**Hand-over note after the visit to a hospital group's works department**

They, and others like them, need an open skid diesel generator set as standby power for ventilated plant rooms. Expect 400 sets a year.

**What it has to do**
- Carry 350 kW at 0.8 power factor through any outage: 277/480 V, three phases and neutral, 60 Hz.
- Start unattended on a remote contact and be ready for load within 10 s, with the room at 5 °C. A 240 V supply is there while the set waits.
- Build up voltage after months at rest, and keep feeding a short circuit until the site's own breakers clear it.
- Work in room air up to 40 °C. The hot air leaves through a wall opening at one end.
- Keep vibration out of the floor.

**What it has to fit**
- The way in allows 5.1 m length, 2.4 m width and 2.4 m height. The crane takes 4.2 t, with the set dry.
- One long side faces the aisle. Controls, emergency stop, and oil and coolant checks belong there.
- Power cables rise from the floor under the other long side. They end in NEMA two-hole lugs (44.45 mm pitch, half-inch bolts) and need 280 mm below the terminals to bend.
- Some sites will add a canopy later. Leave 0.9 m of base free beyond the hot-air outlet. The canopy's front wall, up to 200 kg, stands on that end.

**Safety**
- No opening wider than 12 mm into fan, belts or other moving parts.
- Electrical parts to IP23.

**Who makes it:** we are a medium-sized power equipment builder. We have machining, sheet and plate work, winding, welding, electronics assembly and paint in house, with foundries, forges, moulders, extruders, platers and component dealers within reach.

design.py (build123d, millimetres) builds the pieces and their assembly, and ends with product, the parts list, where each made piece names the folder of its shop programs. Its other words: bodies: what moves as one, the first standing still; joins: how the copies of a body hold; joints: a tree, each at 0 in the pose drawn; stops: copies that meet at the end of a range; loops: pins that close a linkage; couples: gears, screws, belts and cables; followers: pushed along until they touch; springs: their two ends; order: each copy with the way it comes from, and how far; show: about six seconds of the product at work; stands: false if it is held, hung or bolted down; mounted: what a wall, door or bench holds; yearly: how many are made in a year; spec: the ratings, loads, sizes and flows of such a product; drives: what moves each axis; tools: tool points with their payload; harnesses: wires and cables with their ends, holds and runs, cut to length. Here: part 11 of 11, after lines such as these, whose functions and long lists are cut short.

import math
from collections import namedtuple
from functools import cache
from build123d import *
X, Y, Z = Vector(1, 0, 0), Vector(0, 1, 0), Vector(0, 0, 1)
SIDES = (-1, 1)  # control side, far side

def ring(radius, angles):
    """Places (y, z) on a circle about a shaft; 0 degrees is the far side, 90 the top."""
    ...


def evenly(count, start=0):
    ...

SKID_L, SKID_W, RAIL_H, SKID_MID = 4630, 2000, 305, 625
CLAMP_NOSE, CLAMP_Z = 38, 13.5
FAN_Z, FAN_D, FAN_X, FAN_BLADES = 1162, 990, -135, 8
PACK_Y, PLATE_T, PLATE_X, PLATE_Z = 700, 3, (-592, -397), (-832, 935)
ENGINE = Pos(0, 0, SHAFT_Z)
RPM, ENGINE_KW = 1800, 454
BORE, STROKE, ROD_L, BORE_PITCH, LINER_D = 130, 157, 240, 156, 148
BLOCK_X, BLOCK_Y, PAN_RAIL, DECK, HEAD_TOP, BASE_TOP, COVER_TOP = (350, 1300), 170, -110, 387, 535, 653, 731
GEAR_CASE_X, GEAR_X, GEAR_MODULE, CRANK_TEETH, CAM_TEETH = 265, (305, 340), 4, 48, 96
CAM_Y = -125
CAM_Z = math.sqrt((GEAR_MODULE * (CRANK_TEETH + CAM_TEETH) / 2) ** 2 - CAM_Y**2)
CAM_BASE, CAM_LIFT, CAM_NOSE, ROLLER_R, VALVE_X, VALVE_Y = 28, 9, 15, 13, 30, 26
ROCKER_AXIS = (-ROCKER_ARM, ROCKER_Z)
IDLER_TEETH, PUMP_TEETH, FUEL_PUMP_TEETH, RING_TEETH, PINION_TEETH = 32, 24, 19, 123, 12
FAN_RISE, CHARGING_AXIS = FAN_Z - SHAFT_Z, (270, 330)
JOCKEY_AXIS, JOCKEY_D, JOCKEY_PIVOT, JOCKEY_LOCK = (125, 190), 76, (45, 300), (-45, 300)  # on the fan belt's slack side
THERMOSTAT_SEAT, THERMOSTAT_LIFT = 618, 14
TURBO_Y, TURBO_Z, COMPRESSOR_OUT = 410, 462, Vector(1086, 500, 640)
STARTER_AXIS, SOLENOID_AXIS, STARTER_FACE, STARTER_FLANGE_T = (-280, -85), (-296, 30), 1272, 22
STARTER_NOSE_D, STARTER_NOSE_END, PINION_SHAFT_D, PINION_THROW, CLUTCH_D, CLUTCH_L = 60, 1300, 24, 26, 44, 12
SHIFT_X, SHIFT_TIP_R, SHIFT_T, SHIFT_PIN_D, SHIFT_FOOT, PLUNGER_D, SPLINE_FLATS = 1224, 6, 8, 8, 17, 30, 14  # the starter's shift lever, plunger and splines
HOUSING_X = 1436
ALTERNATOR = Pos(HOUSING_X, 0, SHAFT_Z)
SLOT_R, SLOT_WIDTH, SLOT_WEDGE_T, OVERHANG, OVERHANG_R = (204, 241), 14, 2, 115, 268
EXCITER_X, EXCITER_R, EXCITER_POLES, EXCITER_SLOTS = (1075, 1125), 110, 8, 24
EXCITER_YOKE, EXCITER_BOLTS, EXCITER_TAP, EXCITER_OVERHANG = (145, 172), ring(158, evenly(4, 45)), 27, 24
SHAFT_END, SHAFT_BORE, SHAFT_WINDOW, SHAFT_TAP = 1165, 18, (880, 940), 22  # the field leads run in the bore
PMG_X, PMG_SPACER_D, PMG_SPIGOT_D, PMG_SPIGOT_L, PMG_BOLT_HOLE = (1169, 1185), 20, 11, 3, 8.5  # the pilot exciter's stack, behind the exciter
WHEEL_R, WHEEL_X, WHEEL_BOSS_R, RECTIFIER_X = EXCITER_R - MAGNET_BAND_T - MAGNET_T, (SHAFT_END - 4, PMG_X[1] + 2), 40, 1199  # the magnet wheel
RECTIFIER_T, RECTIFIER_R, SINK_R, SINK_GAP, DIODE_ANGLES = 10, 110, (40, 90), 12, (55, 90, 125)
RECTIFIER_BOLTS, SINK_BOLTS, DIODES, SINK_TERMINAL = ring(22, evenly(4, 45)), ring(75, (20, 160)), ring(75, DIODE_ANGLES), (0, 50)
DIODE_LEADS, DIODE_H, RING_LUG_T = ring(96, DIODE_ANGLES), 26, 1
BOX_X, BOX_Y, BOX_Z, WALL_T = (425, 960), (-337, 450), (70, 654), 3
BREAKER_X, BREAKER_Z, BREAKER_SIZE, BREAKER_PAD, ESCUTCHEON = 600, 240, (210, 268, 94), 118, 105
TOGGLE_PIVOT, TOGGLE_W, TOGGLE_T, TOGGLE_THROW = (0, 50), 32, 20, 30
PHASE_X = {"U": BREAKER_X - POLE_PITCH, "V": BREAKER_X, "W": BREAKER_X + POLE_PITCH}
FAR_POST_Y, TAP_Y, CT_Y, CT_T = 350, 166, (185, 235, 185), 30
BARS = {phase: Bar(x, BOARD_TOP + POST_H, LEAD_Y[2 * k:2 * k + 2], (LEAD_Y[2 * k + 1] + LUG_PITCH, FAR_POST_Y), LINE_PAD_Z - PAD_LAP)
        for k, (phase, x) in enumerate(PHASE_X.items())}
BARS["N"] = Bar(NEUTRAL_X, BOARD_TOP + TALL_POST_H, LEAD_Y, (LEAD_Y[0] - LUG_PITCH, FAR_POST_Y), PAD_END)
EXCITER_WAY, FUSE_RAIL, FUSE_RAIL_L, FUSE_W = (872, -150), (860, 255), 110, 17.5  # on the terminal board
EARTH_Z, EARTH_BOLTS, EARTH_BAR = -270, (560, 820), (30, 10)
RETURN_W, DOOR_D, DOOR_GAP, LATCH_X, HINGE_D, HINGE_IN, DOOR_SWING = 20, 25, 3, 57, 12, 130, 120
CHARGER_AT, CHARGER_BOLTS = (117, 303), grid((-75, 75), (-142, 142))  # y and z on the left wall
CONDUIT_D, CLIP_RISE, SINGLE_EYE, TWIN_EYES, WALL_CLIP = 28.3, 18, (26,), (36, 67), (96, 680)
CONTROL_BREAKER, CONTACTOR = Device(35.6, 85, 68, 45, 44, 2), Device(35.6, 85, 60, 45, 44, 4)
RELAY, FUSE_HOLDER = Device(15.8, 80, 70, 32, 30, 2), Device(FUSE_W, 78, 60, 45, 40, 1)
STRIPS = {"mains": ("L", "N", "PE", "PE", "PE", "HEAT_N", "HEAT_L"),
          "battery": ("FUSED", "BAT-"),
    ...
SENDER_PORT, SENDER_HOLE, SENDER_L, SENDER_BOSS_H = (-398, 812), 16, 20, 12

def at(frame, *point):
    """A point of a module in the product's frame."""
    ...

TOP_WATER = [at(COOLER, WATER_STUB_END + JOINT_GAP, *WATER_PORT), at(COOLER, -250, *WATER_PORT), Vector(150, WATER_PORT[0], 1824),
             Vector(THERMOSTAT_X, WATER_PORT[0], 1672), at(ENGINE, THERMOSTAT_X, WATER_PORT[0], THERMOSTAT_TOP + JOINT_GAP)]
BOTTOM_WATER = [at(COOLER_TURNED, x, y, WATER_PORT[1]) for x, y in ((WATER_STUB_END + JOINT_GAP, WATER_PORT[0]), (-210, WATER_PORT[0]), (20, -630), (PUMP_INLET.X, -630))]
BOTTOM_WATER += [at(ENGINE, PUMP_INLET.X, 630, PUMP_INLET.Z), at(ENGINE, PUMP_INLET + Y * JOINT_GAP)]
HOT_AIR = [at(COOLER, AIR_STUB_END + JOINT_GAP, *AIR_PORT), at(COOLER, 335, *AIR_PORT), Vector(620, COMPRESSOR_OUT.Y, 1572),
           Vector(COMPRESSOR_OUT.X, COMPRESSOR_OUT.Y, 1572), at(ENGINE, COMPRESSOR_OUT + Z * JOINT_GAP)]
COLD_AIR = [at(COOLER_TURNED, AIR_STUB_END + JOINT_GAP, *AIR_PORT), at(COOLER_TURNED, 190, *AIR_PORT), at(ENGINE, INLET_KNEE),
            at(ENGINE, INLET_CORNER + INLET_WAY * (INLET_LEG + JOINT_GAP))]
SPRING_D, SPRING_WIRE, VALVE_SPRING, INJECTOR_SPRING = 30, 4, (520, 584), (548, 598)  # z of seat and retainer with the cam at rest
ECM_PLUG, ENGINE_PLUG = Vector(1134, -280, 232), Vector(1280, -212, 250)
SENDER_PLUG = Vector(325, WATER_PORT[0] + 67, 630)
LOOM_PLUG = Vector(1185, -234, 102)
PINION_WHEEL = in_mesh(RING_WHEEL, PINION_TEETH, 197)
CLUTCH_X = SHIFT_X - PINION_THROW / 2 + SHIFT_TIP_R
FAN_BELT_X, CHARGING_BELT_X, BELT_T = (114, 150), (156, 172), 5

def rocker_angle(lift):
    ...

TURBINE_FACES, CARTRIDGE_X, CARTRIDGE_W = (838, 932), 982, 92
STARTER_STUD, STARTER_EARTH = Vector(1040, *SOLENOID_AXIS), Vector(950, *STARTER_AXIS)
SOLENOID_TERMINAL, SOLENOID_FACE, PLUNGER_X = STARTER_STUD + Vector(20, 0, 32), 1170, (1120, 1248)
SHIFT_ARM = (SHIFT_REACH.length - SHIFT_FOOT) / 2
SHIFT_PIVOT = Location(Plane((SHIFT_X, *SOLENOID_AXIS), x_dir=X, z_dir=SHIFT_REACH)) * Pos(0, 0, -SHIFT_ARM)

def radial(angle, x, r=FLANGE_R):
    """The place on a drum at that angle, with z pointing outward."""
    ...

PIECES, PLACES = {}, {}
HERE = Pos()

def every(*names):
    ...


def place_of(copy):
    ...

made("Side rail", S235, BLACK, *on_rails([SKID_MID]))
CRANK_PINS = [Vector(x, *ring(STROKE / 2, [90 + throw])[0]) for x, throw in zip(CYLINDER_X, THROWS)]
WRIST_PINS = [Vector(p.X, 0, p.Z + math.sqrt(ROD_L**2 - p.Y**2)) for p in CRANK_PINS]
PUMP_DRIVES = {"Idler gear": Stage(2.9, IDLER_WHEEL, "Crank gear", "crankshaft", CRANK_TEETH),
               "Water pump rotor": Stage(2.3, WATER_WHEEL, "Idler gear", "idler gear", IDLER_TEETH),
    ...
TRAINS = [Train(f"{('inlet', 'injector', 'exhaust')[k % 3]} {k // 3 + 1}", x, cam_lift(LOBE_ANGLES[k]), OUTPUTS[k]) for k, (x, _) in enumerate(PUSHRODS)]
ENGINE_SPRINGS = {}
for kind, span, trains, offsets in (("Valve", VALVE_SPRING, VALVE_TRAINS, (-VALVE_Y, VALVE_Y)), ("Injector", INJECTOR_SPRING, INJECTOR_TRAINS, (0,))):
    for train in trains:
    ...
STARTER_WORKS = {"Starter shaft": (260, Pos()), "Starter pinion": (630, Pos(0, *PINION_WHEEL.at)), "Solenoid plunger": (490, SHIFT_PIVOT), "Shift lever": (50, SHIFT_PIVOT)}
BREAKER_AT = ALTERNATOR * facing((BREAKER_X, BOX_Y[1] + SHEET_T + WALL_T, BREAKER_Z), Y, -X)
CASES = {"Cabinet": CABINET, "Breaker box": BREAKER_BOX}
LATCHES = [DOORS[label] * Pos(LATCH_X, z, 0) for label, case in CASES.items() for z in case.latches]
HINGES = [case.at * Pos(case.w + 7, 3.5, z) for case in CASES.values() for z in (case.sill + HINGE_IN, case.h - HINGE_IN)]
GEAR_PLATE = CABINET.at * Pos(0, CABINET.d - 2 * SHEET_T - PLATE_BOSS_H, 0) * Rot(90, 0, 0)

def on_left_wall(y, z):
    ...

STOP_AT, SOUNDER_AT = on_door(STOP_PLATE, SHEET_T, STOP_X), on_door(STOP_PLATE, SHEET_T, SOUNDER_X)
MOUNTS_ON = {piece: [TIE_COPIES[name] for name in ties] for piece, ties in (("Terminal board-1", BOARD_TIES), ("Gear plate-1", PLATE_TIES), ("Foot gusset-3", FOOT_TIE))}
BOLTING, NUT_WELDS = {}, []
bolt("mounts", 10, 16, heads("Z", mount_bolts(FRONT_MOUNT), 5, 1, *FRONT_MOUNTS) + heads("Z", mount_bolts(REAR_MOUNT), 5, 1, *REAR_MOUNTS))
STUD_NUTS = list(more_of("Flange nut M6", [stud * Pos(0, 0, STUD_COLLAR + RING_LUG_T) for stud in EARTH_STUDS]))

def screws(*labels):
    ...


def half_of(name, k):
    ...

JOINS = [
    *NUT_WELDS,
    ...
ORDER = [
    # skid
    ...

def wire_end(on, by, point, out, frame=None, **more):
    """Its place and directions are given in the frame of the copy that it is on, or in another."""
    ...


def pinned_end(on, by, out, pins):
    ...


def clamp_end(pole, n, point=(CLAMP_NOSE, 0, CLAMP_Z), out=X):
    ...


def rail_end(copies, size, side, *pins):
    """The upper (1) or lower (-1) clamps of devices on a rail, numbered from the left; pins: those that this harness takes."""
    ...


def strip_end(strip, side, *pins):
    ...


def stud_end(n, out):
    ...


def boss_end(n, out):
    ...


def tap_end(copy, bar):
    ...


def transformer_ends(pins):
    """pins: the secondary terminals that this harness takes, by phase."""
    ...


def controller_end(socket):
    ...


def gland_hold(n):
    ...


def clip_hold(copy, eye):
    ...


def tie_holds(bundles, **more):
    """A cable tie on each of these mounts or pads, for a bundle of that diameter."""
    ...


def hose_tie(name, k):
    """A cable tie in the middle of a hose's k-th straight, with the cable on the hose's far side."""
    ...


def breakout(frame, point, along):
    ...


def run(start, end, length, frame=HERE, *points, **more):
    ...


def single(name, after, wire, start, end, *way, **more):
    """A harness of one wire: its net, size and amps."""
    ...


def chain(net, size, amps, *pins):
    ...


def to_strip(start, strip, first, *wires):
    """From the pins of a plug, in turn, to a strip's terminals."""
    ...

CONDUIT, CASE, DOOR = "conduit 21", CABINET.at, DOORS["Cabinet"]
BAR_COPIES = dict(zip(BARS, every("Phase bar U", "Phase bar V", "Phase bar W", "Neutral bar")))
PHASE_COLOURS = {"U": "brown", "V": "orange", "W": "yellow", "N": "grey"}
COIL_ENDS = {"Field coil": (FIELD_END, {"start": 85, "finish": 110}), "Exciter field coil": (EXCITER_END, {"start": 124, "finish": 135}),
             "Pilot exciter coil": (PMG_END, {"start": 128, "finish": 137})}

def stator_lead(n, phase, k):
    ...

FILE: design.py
def armature_lead(k):
    sink, (y, z) = PLACES["Diode heat sink"][k // 3], DIODE_LEADS[k % 3]
    outward, tip = Vector(0, y, z).normalized(), RECTIFIER_T + DIODE_H - 3
    return single(f"Armature lead {k + 1}", "@rectifier", (f"EXCITER_{'UVW'[k % 3]}", "4 mm2 silicone white", 22),
                  wire_end("Exciter armature winding-1", "lead", (EXCITER_X[1] + EXCITER_OVERHANG - RECTIFIER_X - RECTIFIER_T, y, z), X, sink),
                  wire_end(f"Rotating diode-{k + 1}", "solder", Vector(tip, *DIODES[k % 3]) + outward * 2, outward, sink), 105, sink, (tip, y, z))


def coil_end(coil, n, end, by, side=1):
    """The start or the finish of a field coil, on its rear (1) or front (-1) face. All coils are wound the same way round."""
    face, heights = COIL_ENDS[coil]
    return wire_end(f"{coil}-{n}", by, (side * face, 0, heights[end]), X * side)


def coil_links(coil, order, wire, out, lengths):
    """Finish to finish and start to start in turn, so that the current circles each next pole the other way: north, south, north, south."""
    (face, heights), (net, size, amps) = COIL_ENDS[coil], wire
    for k, pair in enumerate(zip(order, order[1:])):
        end = ("finish", "start")[k % 2]
        yield single(f"{coil} link {k + 1}", f"{coil}-1", (f"{net}_{k + 1}", size, amps), coil_end(coil, pair[0], end, "lead"), coil_end(coil, pair[1], end, "solder"),
                     lengths[end], HERE, *(at(place_of(f"{coil}-{n}"), face + out, 0, heights[end]) for n in pair))


ALTERNATOR_WIRING = [
    *(stator_lead(n, *lug) for n, lug in enumerate([(phase, k) for phase, bar in BARS.items() for k in range(len(bar.lugs))], 1)),
    *map(armature_lead, range(6)),
    *coil_links("Field coil", (3, 2, 1, 4), ("FIELD", "6 mm2 silicone white", 38), 22, {"start": 150, "finish": 185}),
    *coil_links("Exciter field coil", range(1, EXCITER_POLES + 1), ("F", "1 mm2 silicone white", 3.7), 12, {"start": 112, "finish": 120}),
    *coil_links("Pilot exciter coil", range(1, EXCITER_POLES + 1), ("PILOT", "1 mm2 silicone white", 4), 12, {"start": 115, "finish": 122}),
    {"name": "Field leads", "after": "@rectifier",
     "ends": {"first": coil_end("Field coil", 3, "start", "solder"), "last": coil_end("Field coil", 4, "start", "solder"),
              **{name: wire_end(f"Diode heat sink-{n}", "ring M6", (RECTIFIER_T, *SINK_TERMINAL), -Z, row=X) for n, name in ((1, "plus"), (2, "minus"))}},
     "holds": {"window": {"by": "tape", "on": "Rotor shaft-1", **breakout(ALTERNATOR, (SHAFT_WINDOW[0] + 5.5, 0, -35), Z)}, "end": breakout(ALTERNATOR, (RECTIFIER_X + 4, 0, 0), X)},
     "runs": [run("first", "window", 73, ALTERNATOR, (885, 0, -85)), run("last", "window", 202, ALTERNATOR, (888, 85, 0), (895, 65, -75), (892, 5, -78)),
              run("window", "end", 347, ALTERNATOR, (SHAFT_WINDOW[0] + 6, 0, 0)), *(run("end", name, 51, ALTERNATOR, (RECTIFIER_X + 2 * RECTIFIER_T + 2, 0, 0)) for name in ("plus", "minus"))],
     "wires": [["FIELD+", "plus.1", "first.1", "6 mm2 silicone red", 38], ["FIELD-", "minus.1", "last.1", "6 mm2 silicone black", 38]]},

    {"name": "Exciter leads", "after": "@pilot exciter",
     "ends": {"first": coil_end("Exciter field coil", 1, "start", "lead", -1), "last": coil_end("Exciter field coil", EXCITER_POLES, "start", "lead", -1),
              "z1": coil_end("Pilot exciter coil", 1, "start", "lead"), "z2": coil_end("Pilot exciter coil", EXCITER_POLES, "start", "lead"),
              "regulator": {"board": "Regulator board-1", "ref": "J1", "fitted_in_place": True}},
     "holds": {**{name: {"by": "tape", "on": core, **breakout(ALTERNATOR, (sum(xs) / 2, 0, EXCITER_YOKE[1] + 3.5), X)}
                  for name, core, xs in (("pilot", "Pilot exciter core-1", PMG_X), ("yoke", "Exciter field core-1", EXCITER_X))},
               "pair": breakout(ALTERNATOR, (1025, 0, 160), X), "laced": {"by": "tape", "on": "Stator winding-1", **breakout(ALTERNATOR * radial(123, 900, OVERHANG_R), (0, 0, 4), X)},
               **tie_holds({"field 1": 8, "field 2": 8}, after="@terminal board")},
     "runs": [*(run(name, "pilot", 118, ALTERNATOR, (1214, 40 * s, 122), (1214, 4 * s, 175)) for name, s in zip(("z1", "z2"), SIDES)), run("pilot", "yoke", 77), run("yoke", "pair", 80, ALTERNATOR, (1064, 0, EXCITER_YOKE[1] + 5)),
              run("first", "pair", 78), run("last", "pair", 78), run("pair", "laced", 254, ALTERNATOR, (975, 0, 160), (945, -147, 227), cover="sleeve"),
              run("laced", "field 1", 367, ALTERNATOR, (874, -149, 230), (*EXCITER_WAY, 385), (800, -190, 365)), run("field 1", "field 2", 120),
              run("field 2", "regulator", 345, ALTERNATOR, (495, -190, 365), (490, -170, 440), (490, -55, 450), (490, -48, 499))],
     "wires": [["Z1", "z1.1", "regulator.1", "1.5 mm2 silicone red", 4], ["Z2", "z2.1", "regulator.2", "1.5 mm2 silicone white", 4],
               ["F+", "first.1", "regulator.3", "1.5 mm2 silicone yellow", 3.7], ["F-", "last.1", "regulator.4", "1.5 mm2 silicone blue", 3.7]]},
    {"name": "Sensing taps", "after": "@terminal board",
     "ends": {**{phase: tap_end(BAR_COPIES[phase], BARS[phase]) for phase in PHASE_X}, "fuses": rail_end(every("Sensing fuse"), FUSE_HOLDER, -1)},
     "holds": tie_holds({"taps": 7}),
     "runs": [run("U", "taps", 289, ALTERNATOR, (565, TAP_Y, 404), (565, TAP_Y, 372), (630, TAP_Y + 6, 372), (740, TAP_Y + 6, 364)),
              run("V", "taps", 219, ALTERNATOR, (635, TAP_Y, 404), (635, TAP_Y, 372), (740, TAP_Y, 364)), run("W", "taps", 138, ALTERNATOR, (715, TAP_Y, 404), (760, TAP_Y, 366)),
              run("taps", "fuses", 100, ALTERNATOR, (860, TAP_Y, 378))],
     "wires": [[phase, f"{phase}.1", f"fuses.{k + 1}", f"1.5 mm2 600 V {PHASE_COLOURS[phase]}", 0.1] for k, phase in enumerate(PHASE_X)]},
    {"name": "Alternator loom", "after": "@terminal board",
     "ends": {**transformer_ends({"U": [1], "V": [1], "W": [1, 2]}),
              "trip": wire_end("Breaker case-1", "lead", (-BREAKER_SIZE[0] / 2, 80, 25), -X, row=Z, pitch=4), "fuses": rail_end(every("Sensing fuse"), FUSE_HOLDER, 1),
              "star": tap_end(BAR_COPIES["N"], BARS["N"]), "regulator": {"board": "Regulator board-1", "ref": "J2"}, "rail": strip_end("alternator", -1, *range(3, 13)),
              "stud": stud_end(6, -Z), "earth": strip_end("mains", -1, 4)},
     "holds": {**tie_holds({"u": 7, "v": 10, "w": 10, "corner": 14, "middle": 14, "near": 14, "sense 1": 6, "sense 2": 6}), "box": gland_hold(6), "cabinet": gland_hold(4)},
     "runs": [run("U", "u", 139, ALTERNATOR, (548, 308, 364)), run("u", "v", 80), run("V", "v", 94, ALTERNATOR, (620, 302, 368)), run("v", "w", 90), run("W", "w", 145, ALTERNATOR, (690, 270, 370), (730, 304, 366)),
              run("trip", "w", 275, ALTERNATOR, (726, 480, BREAKER_Z + 80), (726, 480, 372), (726, 314, 368)), run("w", "corner", 212, ALTERNATOR, (880, 322, 362), (934, 322, 364)),
              run("fuses", "corner", 199, ALTERNATOR, (860, 350, 382), (934, 350, 376)), run("corner", "middle", 190), run("star", "middle", 298, ALTERNATOR, (925, TAP_Y, 464), (934, 150, 380)), run("middle", "near", 240),
              run("near", "sense 1", 278, ALTERNATOR, (925, -235, 362)), run("sense 1", "sense 2", 120), run("sense 2", "regulator", 393, ALTERNATOR, (490, -235, 364), (490, -225, 499), (490, -105, 499)),
              run("near", "box", 229, ALTERNATOR, (934, -215, 370), (860, -275, 420)), run("box", "cabinet", 782, HERE, (2296, -470, 1135), (2317, -475, 540), cover=CONDUIT),
              run("cabinet", "rail", 164, CASE, (360, 155, 235)), run("stud", "box", 181, ALTERNATOR, (950, -305, 440), (900, -290, 425), (860, -290, 420)),
              run("cabinet", "earth", 358, CASE, (360, 140, 235), (141, 140, 290))],
     "wires": [["0V", "trip.1", "rail.3", "1 mm2 black", 1], ["TRIP", "trip.2", "rail.4", "1 mm2 violet", 1],
               *([f"I{phase}", f"{phase}.1", f"rail.{k + 5}", f"2.5 mm2 {PHASE_COLOURS[phase]}", 3.8] for k, phase in enumerate(PHASE_X)), ["ICOM", "W.2", "rail.8", "2.5 mm2 white", 3.8],
               *(wire for k, phase in enumerate(PHASE_X) for wire in chain(f"S{phase}", f"1 mm2 600 V {PHASE_COLOURS[phase]}", 0.1, f"regulator.{2 * k + 1}", f"fuses.{k + 1}", f"rail.{k + 9}")),
               ["SN", "star.1", "rail.12", "1 mm2 600 V grey", 0.1], ["PE", "stud.1", "earth.4", "2.5 mm2 green-yellow", 0]]},
    {"name": "Transformer star link", "after": "@phase V", "ends": transformer_ends(dict.fromkeys(PHASE_X, [2])), "holds": {},
     "runs": [run("U", "V", 172, ALTERNATOR, (555, 297, 378), (625, 297, 378)), run("V", "W", 171, ALTERNATOR, (625, 297, 374), (695, 297, 378))],
     "wires": chain("ICOM", "2.5 mm2 white", 3.8, "U.2", "V.2", "W.2")},
    single("Earth lead", "@breaker box", ("PE", "70 mm2 flex green-yellow", 0), wire_end(screws("earth lead")[0], "ring M10", (EARTH_BOLTS[0], BOX_Y[1], EARTH_Z), X, ALTERNATOR, row=-Y),
           boss_end(2, X), 333, ALTERNATOR, (660, 440, -270), (660, 330, -120)),
    single("Skid bond", "@breaker box", ("PE", "70 mm2 flex green-yellow", 0), boss_end(1, Y), boss_end(3, X), 367, HERE, (1870, 300, 520), (1975, 330, 460), (1975, 390, 375)),
]

ENGINE_WIRING = [
    single("Battery plus", "Plus clamp-1", ("BAT+", "70 mm2 flex red", 60), clamp_end("Plus", 1), wire_end("Starter solenoid-1", "ring M12", STARTER_STUD, (0, -4, -3), row=-X),
           690, HERE, (799, -682, 422), (791, -600, 467), (869, -480, 509), (996, -385, 562), (1036, -368, 660)),
    single("Battery link", "Plus clamp-1", ("+12V", "70 mm2 flex black", 60), clamp_end("Minus", 1), clamp_end("Plus", 2), 66),
    single("Battery minus", "Plus clamp-1", ("BAT-", "70 mm2 flex black", 60), clamp_end("Minus", 2), wire_end("Starter-1", "ring M12", STARTER_EARTH, (0, -3, -4), row=-X),
           467, HERE, (1061, -560, 425), (960, -410, 485)),
    {"name": "Control harness", "after": "@cabinet",
     "ends": {"ecu": wire_end("Controller socket-1", "Deutsch 8", ECM_PLUG, -Y, ENGINE, row=X, exit=(3, 0, -4)), "rail": strip_end("engine", 1, *range(1, 7))},
     "holds": {"screen": clip_hold("Twin conduit clip-1", TWIN_EYES[0]), "wall": clip_hold("Conduit clip-1", SINGLE_EYE[0]), "gland": gland_hold(1)},
     "runs": [run("ecu", "screen", 440, HERE, (1215, -310, 840), (1310, -352, 820), (1440, -356, 841), cover=CONDUIT),
              run("screen", "wall", 729, HERE, (1600, -356, 841), (1775, -400, 783), (1905, -510, 810), (1939, -700, 890), cover=CONDUIT),
              run("wall", "gland", 296, HERE, (1939, -700, 1030), (1858, -693, 1085), (1858, -691, 1178), cover=CONDUIT), run("gland", "rail", 236, CASE, (166, 150, 873))],
     "wires": to_strip("ecu", "engine", 1, ("1.5 mm2 orange", 1), ("1.5 mm2 black", 1), ("1.5 mm2 white", 1), ("0.75 mm2 blue", 0.1), ("0.75 mm2 yellow", 0.1), ("0.75 mm2 green", 0.1))},
    {"name": "Power harness", "after": "@cabinet",
     "ends": {"engine": wire_end("Engine socket-1", "Deutsch 4", ENGINE_PLUG, -Z, ENGINE, row=X), "rail": strip_end("engine", 1, 7, 8, 9, 10)},
     "holds": {"screen": clip_hold("Twin conduit clip-1", TWIN_EYES[1]), "gland": gland_hold(2)},
     "runs": [run("engine", "screen", 384, HERE, (1280, -214, 868), (1282, -348, 871), cover=CONDUIT),
              run("screen", "gland", 927, HERE, (1605, -348, 871), (1785, -380, 819), (1915, -480, 853), (1935, -560, 920), (1895, -625, 1079), (1862, -642, 1239), cover=CONDUIT),
              run("gland", "rail", 326, CASE, (200, 172, 934))],
     "wires": to_strip("engine", "engine", 7, ("1.5 mm2 red", 6), ("1.5 mm2 black", 6), ("1.5 mm2 violet", 4), ("1 mm2 brown", 0.2))},
    {"name": "Starter and sensor loom", "after": "@power unit",
     "ends": {"ecu": wire_end("Loom socket-1", "Deutsch 4", LOOM_PLUG, -X, ENGINE, row=Y),
              "oil": wire_end("Pressure sensor-1", "Deutsch 3", (0, -40, -24), -Z, row=X), "solenoid": wire_end("Starter solenoid-1", "ring M5", SOLENOID_TERMINAL, -X, ENGINE, row=Z)},
     "holds": {"fork": breakout(ENGINE, (985, -262, 100), -X)},
     "runs": [run("ecu", "fork", 180, ENGINE, cover="conduit 17"), run("fork", "oil", 198, ENGINE, (900, -235, 105), cover="conduit 10"),
              run("fork", "solenoid", 138, ENGINE, (950, -285, 80))],
     "wires": [*([net, f"ecu.{pin}", f"oil.{pin}", f"0.75 mm2 {colour}", 0.02] for pin, (net, colour) in enumerate((("+5V", "red"), ("RETURN", "black"), ("OIL", "white")), 1)),
               ["START", "ecu.4", "solenoid.1", "1.5 mm2 red", 4]]},
    {"name": "Level sender lead", "after": "Vent hose-1",
     "ends": {"sender": wire_end("Level sender-1", "lead", (SENDER_L, 0, 0), X), "engine": wire_end("Sender socket-1", "Deutsch 3", SENDER_PLUG, Z, ENGINE, row=X)},
     "holds": {f"tie {k}": hose_tie("Vent hose", k) for k in (2, 4, 5)},
     "runs": [run("sender", "tie 2", 245, HERE, (-305, -400, 1972), (-272, -478, 1856)), run("tie 2", "tie 4", 332, HERE, (-152, -460, 1796), (-16, -372, 1779)),
              run("tie 4", "tie 5", 228), run("tie 5", "engine", 444, HERE, (325, -106, 1648), (352, -60, 1570), (328, 7, 1500))],
     "cables": [{"kind": "3x0.5 cable", "d": 5, "from": "sender", "to": "engine",
                 "cores": [["+5V", "1", "1", "red", 0.01], ["RETURN", "2", "2", "black", 0.01], ["COOLANT", "3", "3", "white", 0.01]]}], "wires": []},
    {"name": "Heater supply", "after": "@cabinet",
     "ends": {"heater": wire_end("Coolant heater-1", "lead", (190, 0, 0), X), "rail": strip_end("mains", -1, 5, 6, 7)},
     "holds": {**tie_holds({"foot": CONDUIT_D}), "gland": gland_hold(3)},
     "runs": [run("heater", "foot", 1027, HERE, (1190, -330, 448), (1300, -150, 380), (1440, -190, 370), (1485, -300, 428), (1502, -400, 382), (1567, -450, 367), (1706, -410, 398), cover=CONDUIT),
              run("foot", "gland", 453, HERE, (1980, -400, 505), (2117, -470, 555), cover=CONDUIT), run("gland", "rail", 140, CASE, (158, 165, 250))],
     "wires": to_strip("heater", "mains", 5, ("2.5 mm2 green-yellow", 0), ("2.5 mm2 blue", 11.3), ("2.5 mm2 brown", 11.3))},
    {"name": "Charger leads", "after": "Plus clamp-1",
     "ends": {"plus": clamp_end("Plus", 1, (0, -18, CLAMP_Z), -Y), "minus": clamp_end("Minus", 2, (0, 18, CLAMP_Z), Y), "rail": strip_end("battery", -1),
              **{name: wire_end("Battery fuse-1", "lead", (22 * s, 28, 9), X * s) for name, s in (("fuse in", 1), ("fuse out", -1))}},
     "holds": {"fork": breakout(HERE, (1010, -615, 370), (3, 0, -4)), "tee": breakout(HERE, (1230, -592, 300), X), "tray": clip_hold("Conduit clip-2", SINGLE_EYE[0]), "gland": gland_hold(5)},
     "runs": [run("plus", "fork", 143, HERE, (925, -630, 425)), run("minus", "fork", 157, HERE, (1000, -685, 422), (985, -630, 418)),
              run("fork", "fuse in", 185, HERE, (1060, -560, 255)), run("fuse out", "tee", 104), run("fork", "tee", 254, HERE, (1070, -595, 300)),
              run("tee", "tray", 301, HERE, (1300, -592, 300), (1460, -586, 258), cover=CONDUIT),
              run("tray", "gland", 845, HERE, (1569, -586, 258), (1639, -660, 316), (1750, -700, 315), (1902, -712, 268), (2060, -712, 190), (2222, -712, 190), cover=CONDUIT),
              run("gland", "rail", 366, CASE, (265, 110, 145), (211, 170, 290))],
     "wires": [["BAT+", "plus.1", "fuse in.1", "4 mm2 red", 10], ["FUSED", "fuse out.1", "rail.1", "4 mm2 red", 10], ["BAT-", "minus.1", "rail.2", "4 mm2 black", 10]]},
]

RELAYS, WIRED_PLATE = every("Interface relay"), MOUNTS_ON["Gear plate-1"][-1]  # the gear plate is wired on the bench
CABINET_WIRING = [
    {"name": "Supply wiring", "after": "@gear plate",
     "ends": {"mains": strip_end("mains", 1, 1, 2, 3, 4), "heater": strip_end("mains", 1, 6, 7), "battery": strip_end("battery", 1), "stud": stud_end(5, -Z),
              "breaker in": rail_end(["Mains breaker-1"], CONTROL_BREAKER, -1), "breaker out": rail_end(["Mains breaker-1"], CONTROL_BREAKER, 1),
              "contactor in": rail_end(["Heater contactor-1"], CONTACTOR, 1, 1, 2), "contactor out": rail_end(["Heater contactor-1"], CONTACTOR, -1, 1, 2),
              "controls": rail_end(["Control breaker-1"], CONTROL_BREAKER, -1),
              "charger": pinned_end("Battery charger-1", "lead", X, {k + 1: at(on_left_wall(*CHARGER_AT), *p, 0) for k, p in enumerate(ring(3.5, evenly(5)))})},
     "holds": tie_holds({"low 1": 8, "low 2": 7, "left": 5, "high 1": 5}),
     "runs": [run("charger", "low 1", 258, CASE, (45, 117, 303), (45, 178, 462)), run("stud", "low 1", 160, CASE, (12, 160, 475)), run("mains", "low 1", 97, GEAR_PLATE, (134, 458, 20)),
              run("mains", "breaker in", 132, GEAR_PLATE, (138, 462, 42)), run("low 1", "low 2", 70), run("low 2", "battery", 106, GEAR_PLATE, (211, 462, 15)),
              run("heater", "contactor out", 132, GEAR_PLATE, (163, 462, 42)), run("battery", "controls", 132, GEAR_PLATE, (211, 462, 42)),
              run("charger", "left", 327, CASE, (45, 117, 303), (40, 178, 462), (55, 184, 510)), run("left", "high 1", 126, GEAR_PLATE, (55, 665, 10)), run("high 1", "breaker out", 87, GEAR_PLATE, (138, 665, 22)),
              run("breaker out", "contactor in", 90, GEAR_PLATE, (136, 655, 40), (170, 655, 40))],
     "wires": [["L", "mains.1", "breaker in.1", "2.5 mm2 brown", 13], ["N", "mains.2", "breaker in.2", "2.5 mm2 blue", 13],
               ["PE", "mains.3", "stud.1", "2.5 mm2 green-yellow", 0], ["PE", "mains.4", "charger.3", "1.5 mm2 green-yellow", 0],
               ["AUX_L", "breaker out.1", "charger.1", "1.5 mm2 brown", 1.4], ["AUX_N", "breaker out.2", "charger.2", "1.5 mm2 blue", 1.4],
               ["AUX_L", "breaker out.1", "contactor in.2", "2.5 mm2 brown", 11.3], ["AUX_N", "breaker out.2", "contactor in.1", "2.5 mm2 blue", 11.3],
               ["HEAT_N", "contactor out.1", "heater.6", "2.5 mm2 blue", 11.3], ["HEAT_L", "contactor out.2", "heater.7", "2.5 mm2 brown", 11.3],
               *chain("FUSED", "2.5 mm2 red", 10, "charger.4", "battery.1", "controls.1"), *chain("BAT-", "2.5 mm2 black", 10, "charger.5", "battery.2", "controls.2")]},
    {"name": "Panel wiring", "after": WIRED_PLATE,
     "ends": {"supply": strip_end("supply", -1, 1, 2, 6, 7, 8, 10), "engine": strip_end("engine", -1, 1, 2, 3, 7, 8, 9), "contacts": rail_end(RELAYS, RELAY, 1, 1, 2, 4),
              "controls": rail_end(["Control breaker-1"], CONTROL_BREAKER, 1), "contactor": rail_end(["Heater contactor-1"], CONTACTOR, 1, 3, 4)},
     "holds": tie_holds({"high 2": 11}),
     "runs": [run("supply", "high 2", 134, GEAR_PLATE, (322, 690, 16)), run("contacts", "high 2", 140, GEAR_PLATE, (325, 682, 18)), run("engine", "high 2", 122, GEAR_PLATE, (178, 694, 20)),
              run("controls", "high 2", 100, GEAR_PLATE, (208, 684, 22)), run("contactor", "high 2", 120, GEAR_PLATE, (184, 680, 20))],
     "wires": [["+24V", "controls.1", "supply.1", "2.5 mm2 red", 10], ["0V", "controls.2", "supply.6", "2.5 mm2 black", 10],
               ["+24V", "supply.2", "engine.7", "1.5 mm2 red", 6], ["0V", "supply.7", "engine.8", "1.5 mm2 black", 6],
               ["0V", "supply.8", "engine.2", "1 mm2 black", 1], ["0V", "supply.10", "contactor.4", "1 mm2 black", 0.2],
               ["RUN", "contacts.1", "engine.3", "1.5 mm2 white", 1], ["START", "contacts.2", "engine.9", "1.5 mm2 violet", 4], *chain("KEY", "1 mm2 orange", 1, "engine.1", "contacts.4", "contactor.3")]},
    {"name": "Relay wiring", "after": WIRED_PLATE,
     "ends": {"supply": strip_end("supply", -1, 4, 11, 12, 13), "contacts": rail_end(RELAYS, RELAY, 1, 3, 5), "coils": rail_end(RELAYS, RELAY, -1, 2, 4, 6), "alternator": strip_end("alternator", 1, 2)},
     "holds": {},
     "runs": [run("supply", "contacts", 138, GEAR_PLATE, (342, 690, 44)), run("supply", "coils", 328, GEAR_PLATE, (349, 715, 36), (372, 660, 36), (372, 495, 24), (338, 495, 28)),
              run("coils", "alternator", 137, GEAR_PLATE, (332, 462, 42))],
     "wires": [*chain("+24V", "1 mm2 red", 1, "contacts.3", "supply.4", "contacts.5"),
               *(["0V", f"supply.{11 + k}", f"coils.{2 + 2 * k}", "1 mm2 black", 1] for k in range(3)), ["0V", "coils.6", "alternator.2", "1 mm2 black", 1]]},
    single("Trip lead", WIRED_PLATE, ("TRIP", "1 mm2 violet", 1), rail_end(RELAYS, RELAY, 1, 6), strip_end("alternator", 1, 4),
           308, GEAR_PLATE, (354, 645, 26), (378, 645, 30), (378, 480, 36), (337, 440, 34)),
    {"name": "Service lead", "after": "@gear plate",
     "ends": {"service": wire_end("Service socket-1", "lead", (0, 0, -20), -Z, row=X, pitch=4), "rail": strip_end("engine", -1, 5, 6, 7, 8)},
     "holds": tie_holds({"upper left": 6}),
     "runs": [run("service", "upper left", 240, CASE, (55, 85, 970), (55, 185, 860), cover="twisted"), run("upper left", "rail", 276, CASE, (55, 185, 705), (190, 165, 700), cover="twisted")],
     "wires": to_strip("service", "engine", 5, ("0.75 mm2 yellow", 0.1), ("0.75 mm2 green", 0.1), ("1 mm2 red", 0.5), ("1 mm2 black", 0.5))},
    {"name": "Door loom", "after": WIRED_PLATE,
     "ends": {**{socket: controller_end(socket) for socket in ("dc", "volts", "amps")},
              "alternator": strip_end("alternator", 1, 1, *range(5, 13)), "engine": strip_end("engine", -1, 4, 5, 6, 10), "supply": strip_end("supply", -1, 3, 5, 9),
              "coils": rail_end(RELAYS, RELAY, -1, 1, 3, 5), "contacts": rail_end(RELAYS, RELAY, 1, 1),
              **{f"{pole} {way}": wire_end("Stop button contacts-1", "ferrule", (x, 19 * s, -39), Y * s) for pole, x in (("stop", -5), ("signal", 5)) for way, s in (("in", 1), ("out", -1))}},
     "holds": {**tie_holds({"low 3": 11, "right": 9, "high 3": 9}), **tie_holds({"hinge": 16, "stop": 7}, after="@cabinet door"), "fork": breakout(GEAR_PLATE, (468, 420, 20), Y)},
     "runs": [run("alternator", "low 3", 95, GEAR_PLATE, (360, 458, 22)), run("coils", "low 3", 126, GEAR_PLATE, (330, 468, 20)), run("low 3", "fork", 111, GEAR_PLATE, (468, 462, 16)),
              run("contacts", "high 3", 140, GEAR_PLATE, (316, 682, 26)), run("supply", "high 3", 122, GEAR_PLATE, (326, 698, 26)), run("engine", "high 3", 278, GEAR_PLATE, (186, 676, 32), (340, 692, 28)),
              run("high 3", "right", 192, GEAR_PLATE, (468, 690, 12)), run("right", "fork", 140),
              run("fork", "hinge", 560, CASE, (462, 150, 370), (440, 70, 370), (405, 5, 520), cover="spiral", dressed=False),
              run("hinge", "volts", 257, DOOR, (400, 800, -20), (365, 850, -100), (351, 910, -100)), run("hinge", "amps", 317, DOOR, (405, 820, -20), (400, 940, -95), (351, 975, -100)),
              run("hinge", "dc", 290, DOOR, (400, 795, -30), (300, 840, -100), (276, 910, -105)), run("hinge", "stop", 316, DOOR, (396, 812, -14), (300, 812, -16), (295, 715, -13)),
              run("dc", "signal in", 202, DOOR, (276, 910, -100), (186, 840, -70)), run("dc", "signal out", 294, DOOR, (276, 910, -100), (220, 830, -70), (220, 730, -42), (186, 730, -39)),
              run("stop", "stop out", 100, DOOR, (176, 715, -30)), run("stop", "stop in", 260, DOOR, (140, 715, -16), (140, 828, -34), (176, 828, -37))],
     "wires": [["+24V", "supply.3", "dc.1", "1 mm2 red", 1], ["+24V", "supply.5", "stop in.1", "1.5 mm2 red", 5], *chain("0V", "1 mm2 black", 1, "supply.9", "dc.2", "signal in.1"),
               ["RUN", "stop out.1", "contacts.1", "1.5 mm2 white", 4], ["STOP", "signal out.1", "dc.3", "0.75 mm2 white", 0.1],
               *([f"RELAY_{k + 1}", f"dc.{4 + k}", f"coils.{1 + 2 * k}", "0.75 mm2 blue", 0.1] for k in range(3)),
               ["D+", "dc.7", "engine.10", "0.75 mm2 brown", 0.2], ["LEVEL", "dc.8", "engine.4", "0.75 mm2 blue", 0.1], ["REMOTE", "dc.9", "alternator.1", "0.75 mm2 blue", 0.1],
               *([net, f"alternator.{5 + k}", f"amps.{1 + k}", "1.5 mm2 white", 3.8] for k, net in enumerate(STRIPS["alternator"][4:8])),
               *([f"S{phase}", f"alternator.{9 + k}", f"volts.{1 + 2 * k}", f"1 mm2 600 V {colour}", 0.1] for k, (phase, colour) in enumerate(PHASE_COLOURS.items()))],
     "cables": [{"kind": "2x0.25 screened cable", "d": 4, "from": "dc", "to": "engine", "cores": [["CAN_H", "10", "5", "yellow", 0.1], ["CAN_L", "11", "6", "green", 0.1]]}]},
    {"name": "Door wiring", "after": "Document holder-1",
     "ends": {"controller": controller_end("door"), "board": {"board": "Annunciator board-1", "ref": "J1"}, "sounder": wire_end("Sounder-1", "lead", (0, 0, -42), -Z, row=X, pitch=6)},
     "holds": tie_holds({"lamps": 7}),
     "runs": [run("controller", "sounder", 304, DOOR, (201, 910, -105), (250, 800, -80), (355, 779, -75)), run("controller", "lamps", 263, DOOR, (201, 910, -115), (100, 880, -90), (100, 830, -13)),
              run("lamps", "board", 218, DOOR, (100, 745, -13), (100, 730, -90), (122, 661, -85))],
     "wires": [["HORN", "controller.5", "sounder.1", "0.5 mm2 red", 0.1], ["0V", "controller.6", "sounder.2", "0.5 mm2 black", 0.1]],
     "cables": [{"kind": "4x0.5 screened cable", "d": 6, "from": "controller", "to": "board",
                 "cores": [["+24V", "1", "1", "red", 0.1], ["0V>GND", "2", "2", "black", 0.1], ["CAN_H", "3", "3", "yellow", 0.1], ["CAN_L", "4", "4", "green", 0.1]]}]},
    *(single(f"{label} door strap", after, ("PE", "6 mm2 flex green-yellow", 0), stud_end(n, Z), stud_end(n + 1, -Z), 325, case.at, (case.w - 90, 50, case.strap + 100), dressed=False)
      for (label, case), n, after in zip(CASES.items(), (1, 3), ("@cabinet door", "@breaker door"))),
]


def hinge(name, on, moves, point, axis, **more):
    return {"name": name, "type": "hinge", "on": on, "moves": moves, "at": list(point), "axis": list(axis), **more}


def upright_slide(body, point, low, high, **more):
    return {"name": body, "type": "slide", "on": "frame", "moves": body, "at": list(point), "axis": list(Z), "range": [low, high], **more}


def train_joints(train):
    name, x, lift, _ = train
    return [upright_slide(f"{name} lifter", at(ENGINE, x, CAM_Y, DECK - 40), -lift, CAM_LIFT - lift),
            hinge(f"{name} rocker", "frame", f"{name} rocker", at(ENGINE, x, *ROCKER_AXIS), X, range=[rocker_angle(lift) - rocker_angle(CAM_LIFT), rocker_angle(lift)]),
            upright_slide(f"{name} stem", at(ENGINE, x, 0, VALVE_SPRING[0]), lift - CAM_LIFT, lift)]


def train_followers(k, train):
    """The spring under the stem keeps the whole train against its cam."""
    touching = (("lifter", f"Pushrod-{k}", "Camshaft-1", -1), ("rocker", f"Rocker-{k}", f"Pushrod-{k}", 1), ("stem", train.output, f"Rocker-{k}", 1))
    return [{"joint": f"{train.name} {link}", "between": [copy, other], "toward": way} for link, copy, other, way in touching]


CYLINDERS = range(1, 7)
DOOR_OF_LATCH = ("cabinet door", "cabinet door", "breaker door", "breaker door")
CRANKING = 120
TORQUE = round(ENGINE_KW * 1000 / (RPM * math.pi / 30), -1)

product = {
    "name": "Open skid diesel generator set, 400 kW",
    "yearly": 400,

    "pieces": PIECES,
    "bodies": {
        "frame": ["Side rail-1"],
        "rotor": every("Crankshaft", "Crank gear", "Flywheel", "Ring gear", "Crank pulley", "Coupling disc", "Disc clamp ring", "Drive hub", "Rotor fan", "Rotor fan shroud", "Rotor shaft", "Rotor core", "Field coil",
                       "Hub key", "Core key", "Exciter key", "Bearing inner ring", "Exciter hub", "Exciter circlip", "Exciter armature core", "Exciter armature winding", "Rectifier disc", "Diode heat sink", "Rotating diode",
                       "Damper plate", "Damper bar", "Coil support rod", "Pole packer", "Pole wrap", "Pole collar", "Armature liner", "Armature wedge", "Coil wedge", "Wedge liner", "Circlip", "Surge suppressor",
                       "Magnet wheel", "Magnet", "Magnet band")
        + screws("discs", "hub", "rotor fan", "rectifier", "heat sinks", "field leads") + list(BOLTING["heat sinks"].nuts),
        "camshaft": every("Camshaft", "Cam gear"),
        "fan": every("Fan hub", "Cooling fan") + screws("cooling fan"),
        "charging rotor": every("Charging pulley"),
        **{name.lower(): every(name) for name in (*PUMP_DRIVES, *STARTER_WORKS, "Jockey pulley", "Turbo rotor", "Thermostat valve", "Breaker toggle")},
        **{f"rod {n}": [f"Connecting rod-{n}"] for n in CYLINDERS},
        **{f"piston {n}": [f"Piston-{n}"] for n in CYLINDERS},
        **{f"{train.name} {link}": [copy] for k, train in enumerate(TRAINS, 1) for link, copy in (("lifter", f"Pushrod-{k}"), ("rocker", f"Rocker-{k}"), ("stem", train.output))},
        "cabinet door": every("Cabinet door", "Cabinet seal", "Controller plate", "Set controller", "Stop plate", "Stop button body", "Stop button contacts", "Sounder", "Annunciator bezel", "Annunciator board", "Document holder", "Tie pad")
        + half_of("Hinge socket half", 0) + ["Latch housing-1", "Latch housing-2", "Panel nut-1", "Panel nut-2", "Panel nut-5", "Panel nut-6", "Earth stud-2", STUD_NUTS[1]]
        + screws("controller plate", "controller", "stop plate", "annunciator", "lamp board", "holder"),
        "breaker door": ["Breaker box door-1", "Breaker box seal-1", "Latch housing-3", "Latch housing-4", "Panel nut-3", "Panel nut-4", "Earth stud-4", STUD_NUTS[3], *half_of("Hinge socket half", 1)],
        **{f"latch {n}": [f"Latch plug-{n}", f"Latch cam-{n}"] for n in (1, 2, 3, 4)},
        "stop button": every("Stop button head"),
    },
    "joins": JOINS,
    "joints": [
        hinge("crankshaft", "frame", "rotor", at(ENGINE, BLOCK_X[1], 0, 0), X),
        hinge("camshaft", "frame", "camshaft", at(ENGINE, BLOCK_X[0], CAM_Y, CAM_Z), X),
        hinge("fan", "frame", "fan", at(ENGINE, 150, 0, FAN_RISE), X),
        hinge("charging rotor", "frame", "charging rotor", at(ENGINE, 240, *CHARGING_AXIS), X),
        hinge("jockey pulley", "frame", "jockey pulley", at(ENGINE, sum(FAN_BELT_X) / 2, *JOCKEY_AXIS), X),
        *(hinge(name.lower(), "frame", name.lower(), at(ENGINE, GEAR_X[1], *stage.wheel.at), X) for name, stage in PUMP_DRIVES.items()),
        hinge("turbo rotor", "frame", "turbo rotor", at(ENGINE, CARTRIDGE_X, TURBO_Y, TURBO_Z), X, holds_by="load"),
        upright_slide("thermostat valve", place_of("Thermostat valve-1").position, -THERMOSTAT_LIFT, 0, holds_by="load"),
        hinge("breaker toggle", "frame", "breaker toggle", at(BREAKER_AT, 0, *TOGGLE_PIVOT), Plane(BREAKER_AT).x_dir, range=[0, TOGGLE_THROW], holds_by=["Breaker toggle-1", "Breaker case-1"]),
        *(hinge(f"big end {n}", "rotor", f"rod {n}", at(ENGINE, pin), X) for n, pin in zip(CYLINDERS, CRANK_PINS)),
        *(upright_slide(f"piston {n}", at(ENGINE, pin), *(ROD_L + s * STROKE / 2 - pin.Z for s in SIDES)) for n, pin in zip(CYLINDERS, WRIST_PINS)),
        *(joint for train in TRAINS for joint in train_joints(train)),
        hinge("starter shaft", "frame", "starter shaft", at(ENGINE, CLUTCH_X, *PINION_WHEEL.at), X),
        *({"name": body, "type": "slide", "on": on, "moves": body, "at": list(at(ENGINE, SHIFT_X + 10, *axis)), "axis": list(way), "range": [0, PINION_THROW]}
          for body, on, axis, way in (("starter pinion", "starter shaft", PINION_WHEEL.at, X), ("solenoid plunger", "frame", SOLENOID_AXIS, -X))),
        hinge("shift lever", "frame", "shift lever", (ENGINE * SHIFT_PIVOT).position, Plane(SHIFT_PIVOT).y_dir, range=[-2 * math.degrees(math.atan2(PINION_THROW / 2, SHIFT_ARM)), 0]),
        hinge("cabinet door", "frame", "cabinet door", HINGES[0].position, Z, range=[0, DOOR_SWING], after={"latch 1": 90, "latch 2": 90}, holds_by="hand"),
        hinge("breaker door", "frame", "breaker door", HINGES[2].position, Z, range=[0, DOOR_SWING], after={"latch 3": 90, "latch 4": 90}, holds_by="hand"),
        *(hinge(f"latch {k + 1}", leaf, f"latch {k + 1}", LATCHES[k].position, Plane(LATCHES[k]).z_dir, range=[0, 90], holds_by=[f"Latch plug-{k + 1}", f"Latch housing-{k + 1}"])
          for k, leaf in enumerate(DOOR_OF_LATCH)),
        {"name": "stop button", "type": "slide", "on": "cabinet door", "moves": "stop button", "at": list(STOP_AT.position), "axis": list(Y), "range": [0, 5]},
    ],
    "stops": [{"joint": leaf, "at": DOOR_SWING, "between": [f"Hinge socket half-{n}", f"Hinge pin half-{n}"]} for leaf, n in (("cabinet door", 1), ("breaker door", 3))],
    "loops": [{"between": [f"rod {n}", f"piston {n}"], "at": list(at(ENGINE, pin)), "axis": list(X)} for n, pin in zip(CYLINDERS, WRIST_PINS)],
    "couples": [
        {"follows": "camshaft", "drive": "crankshaft", "ratio": -CRANK_TEETH / CAM_TEETH, "between": ["Cam gear-1", "Crank gear-1"]},
        {"follows": "fan", "drive": "crankshaft", "between": ["Fan hub-1", "Crank pulley-1"], "belt": "Fan belt-1"},
        {"follows": "jockey pulley", "drive": "crankshaft", "between": ["Jockey pulley-1", "Crank pulley-1"], "belt": "Fan belt-1"},
        {"follows": "charging rotor", "drive": "crankshaft", "between": ["Charging pulley-1", "Crank pulley-1"], "belt": "Charging belt-1"},
        *({"follows": name.lower(), "drive": stage.driver_joint, "ratio": -stage.driver_teeth / stage.wheel.teeth, "between": [f"{name}-1", f"{stage.driver}-1"]}
          for name, stage in PUMP_DRIVES.items()),
    ],
    "followers": [follower for k, train in enumerate(TRAINS, 1) for follower in train_followers(k, train)]
    + [{"joint": "shift lever", "between": ["Shift lever-1", "Solenoid plunger-1"], "toward": 1}, {"joint": "starter pinion", "between": ["Starter pinion-1", "Shift lever-1"], "toward": -1}],
    "springs": [{"copy": copy, "from": ["frame", list(at(ENGINE, train.x, y, size.span[0]))], "to": [f"{train.name} stem", list(at(ENGINE, train.x, y, size.span[1] - train.lift))]}
                for name, size in ENGINE_SPRINGS.items() for copy, (train, y) in zip(every(name), size.seats)],
    "drives": [{"joint": "crankshaft", "by": ["Engine block-1", "Crankshaft-1"], "rated": TORQUE, "peak": TORQUE, "speed": 6 * RPM, "brake": False},
               {"joint": "starter shaft", "by": every("Starter", "Starter shaft"), "rated": 47, "peak": 160, "speed": 6 * 1500, "brake": False},  # it cranks the engine at 146 rpm
               {"joint": "solenoid plunger", "by": every("Starter solenoid", "Solenoid plunger"), "rated": 150, "peak": 400, "speed": 400, "brake": False}],
    "stands": False, "mounted": every("Side rail"),  # anchored to its pad by eight M20
    "tools": [],
    "harnesses": ALTERNATOR_WIRING + ENGINE_WIRING + CABINET_WIRING,
    "order": ORDER,
    "show": [
        {"move": {"solenoid plunger": PINION_THROW}, "seconds": 0.2},
        {"move": {"crankshaft": CRANKING, "starter shaft": -CRANKING * RING_TEETH / PINION_TEETH}, "seconds": 0.8, "steady": True},
        {"move": {"solenoid plunger": 0}, "seconds": 0.2},
        {"move": {"crankshaft": CRANKING + 720, "turbo rotor": 3600}, "seconds": 2.6, "steady": True},
        {"move": {"stop button": 5}, "seconds": 0.3},
        {"move": {"latch 1": 90, "latch 2": 90, "latch 3": 90, "latch 4": 90}, "seconds": 0.5},
        {"move": {"cabinet door": 110, "breaker door": 110}, "seconds": 1.4},
        {"move": {"breaker toggle": TOGGLE_THROW}, "seconds": 0.3},
    ],
    "spec": {
        "size": [SKID_L, None, FAN_Z + PLATE_Z[1]],
        "grams": 3600000,
        "volts": 480, "amps": 601, "hz": 60, "watts": 400000, "ka": 35, "watts_lost": 24000, "cooling": "IC01", "ip": "IP23", "rpm": RPM,
        "flows": [
            {"of": "water", "bar": 1, "in": list(TOP_WATER[-1]), "out": list(BOTTOM_WATER[-1])},
            {"of": "water", "bar": 1, "in": list(BOTTOM_WATER[-1]), "out": list(TOP_WATER[-1]), "open": {"thermostat valve": -THERMOSTAT_LIFT}},
            {"of": "air", "bar": 2.5, "in": list(HOT_AIR[-1]), "out": list(COLD_AIR[-1])},
        ],
        "mates": [["Flywheel housing-1", "SAE housing 1", list(at(ENGINE, HOUSING_X, 0, 0)), list(X)], ["Drive end adapter-1", "SAE adaptor 1"], ["Flywheel-1", "SAE flywheel 14"], ["Coupling disc-1", "SAE disc 14"],
                  ["Load bar-2", "NEMA pad 2"], ["Neutral bar-1", "NEMA pad 2"], ["DIN rail-1", "DIN rail"], ["Stop plate-1", "22 mm hole"],
                  ["Battery-1", "battery post +"], ["Terminal box side-1", "gland hole M32"]],
    },
}
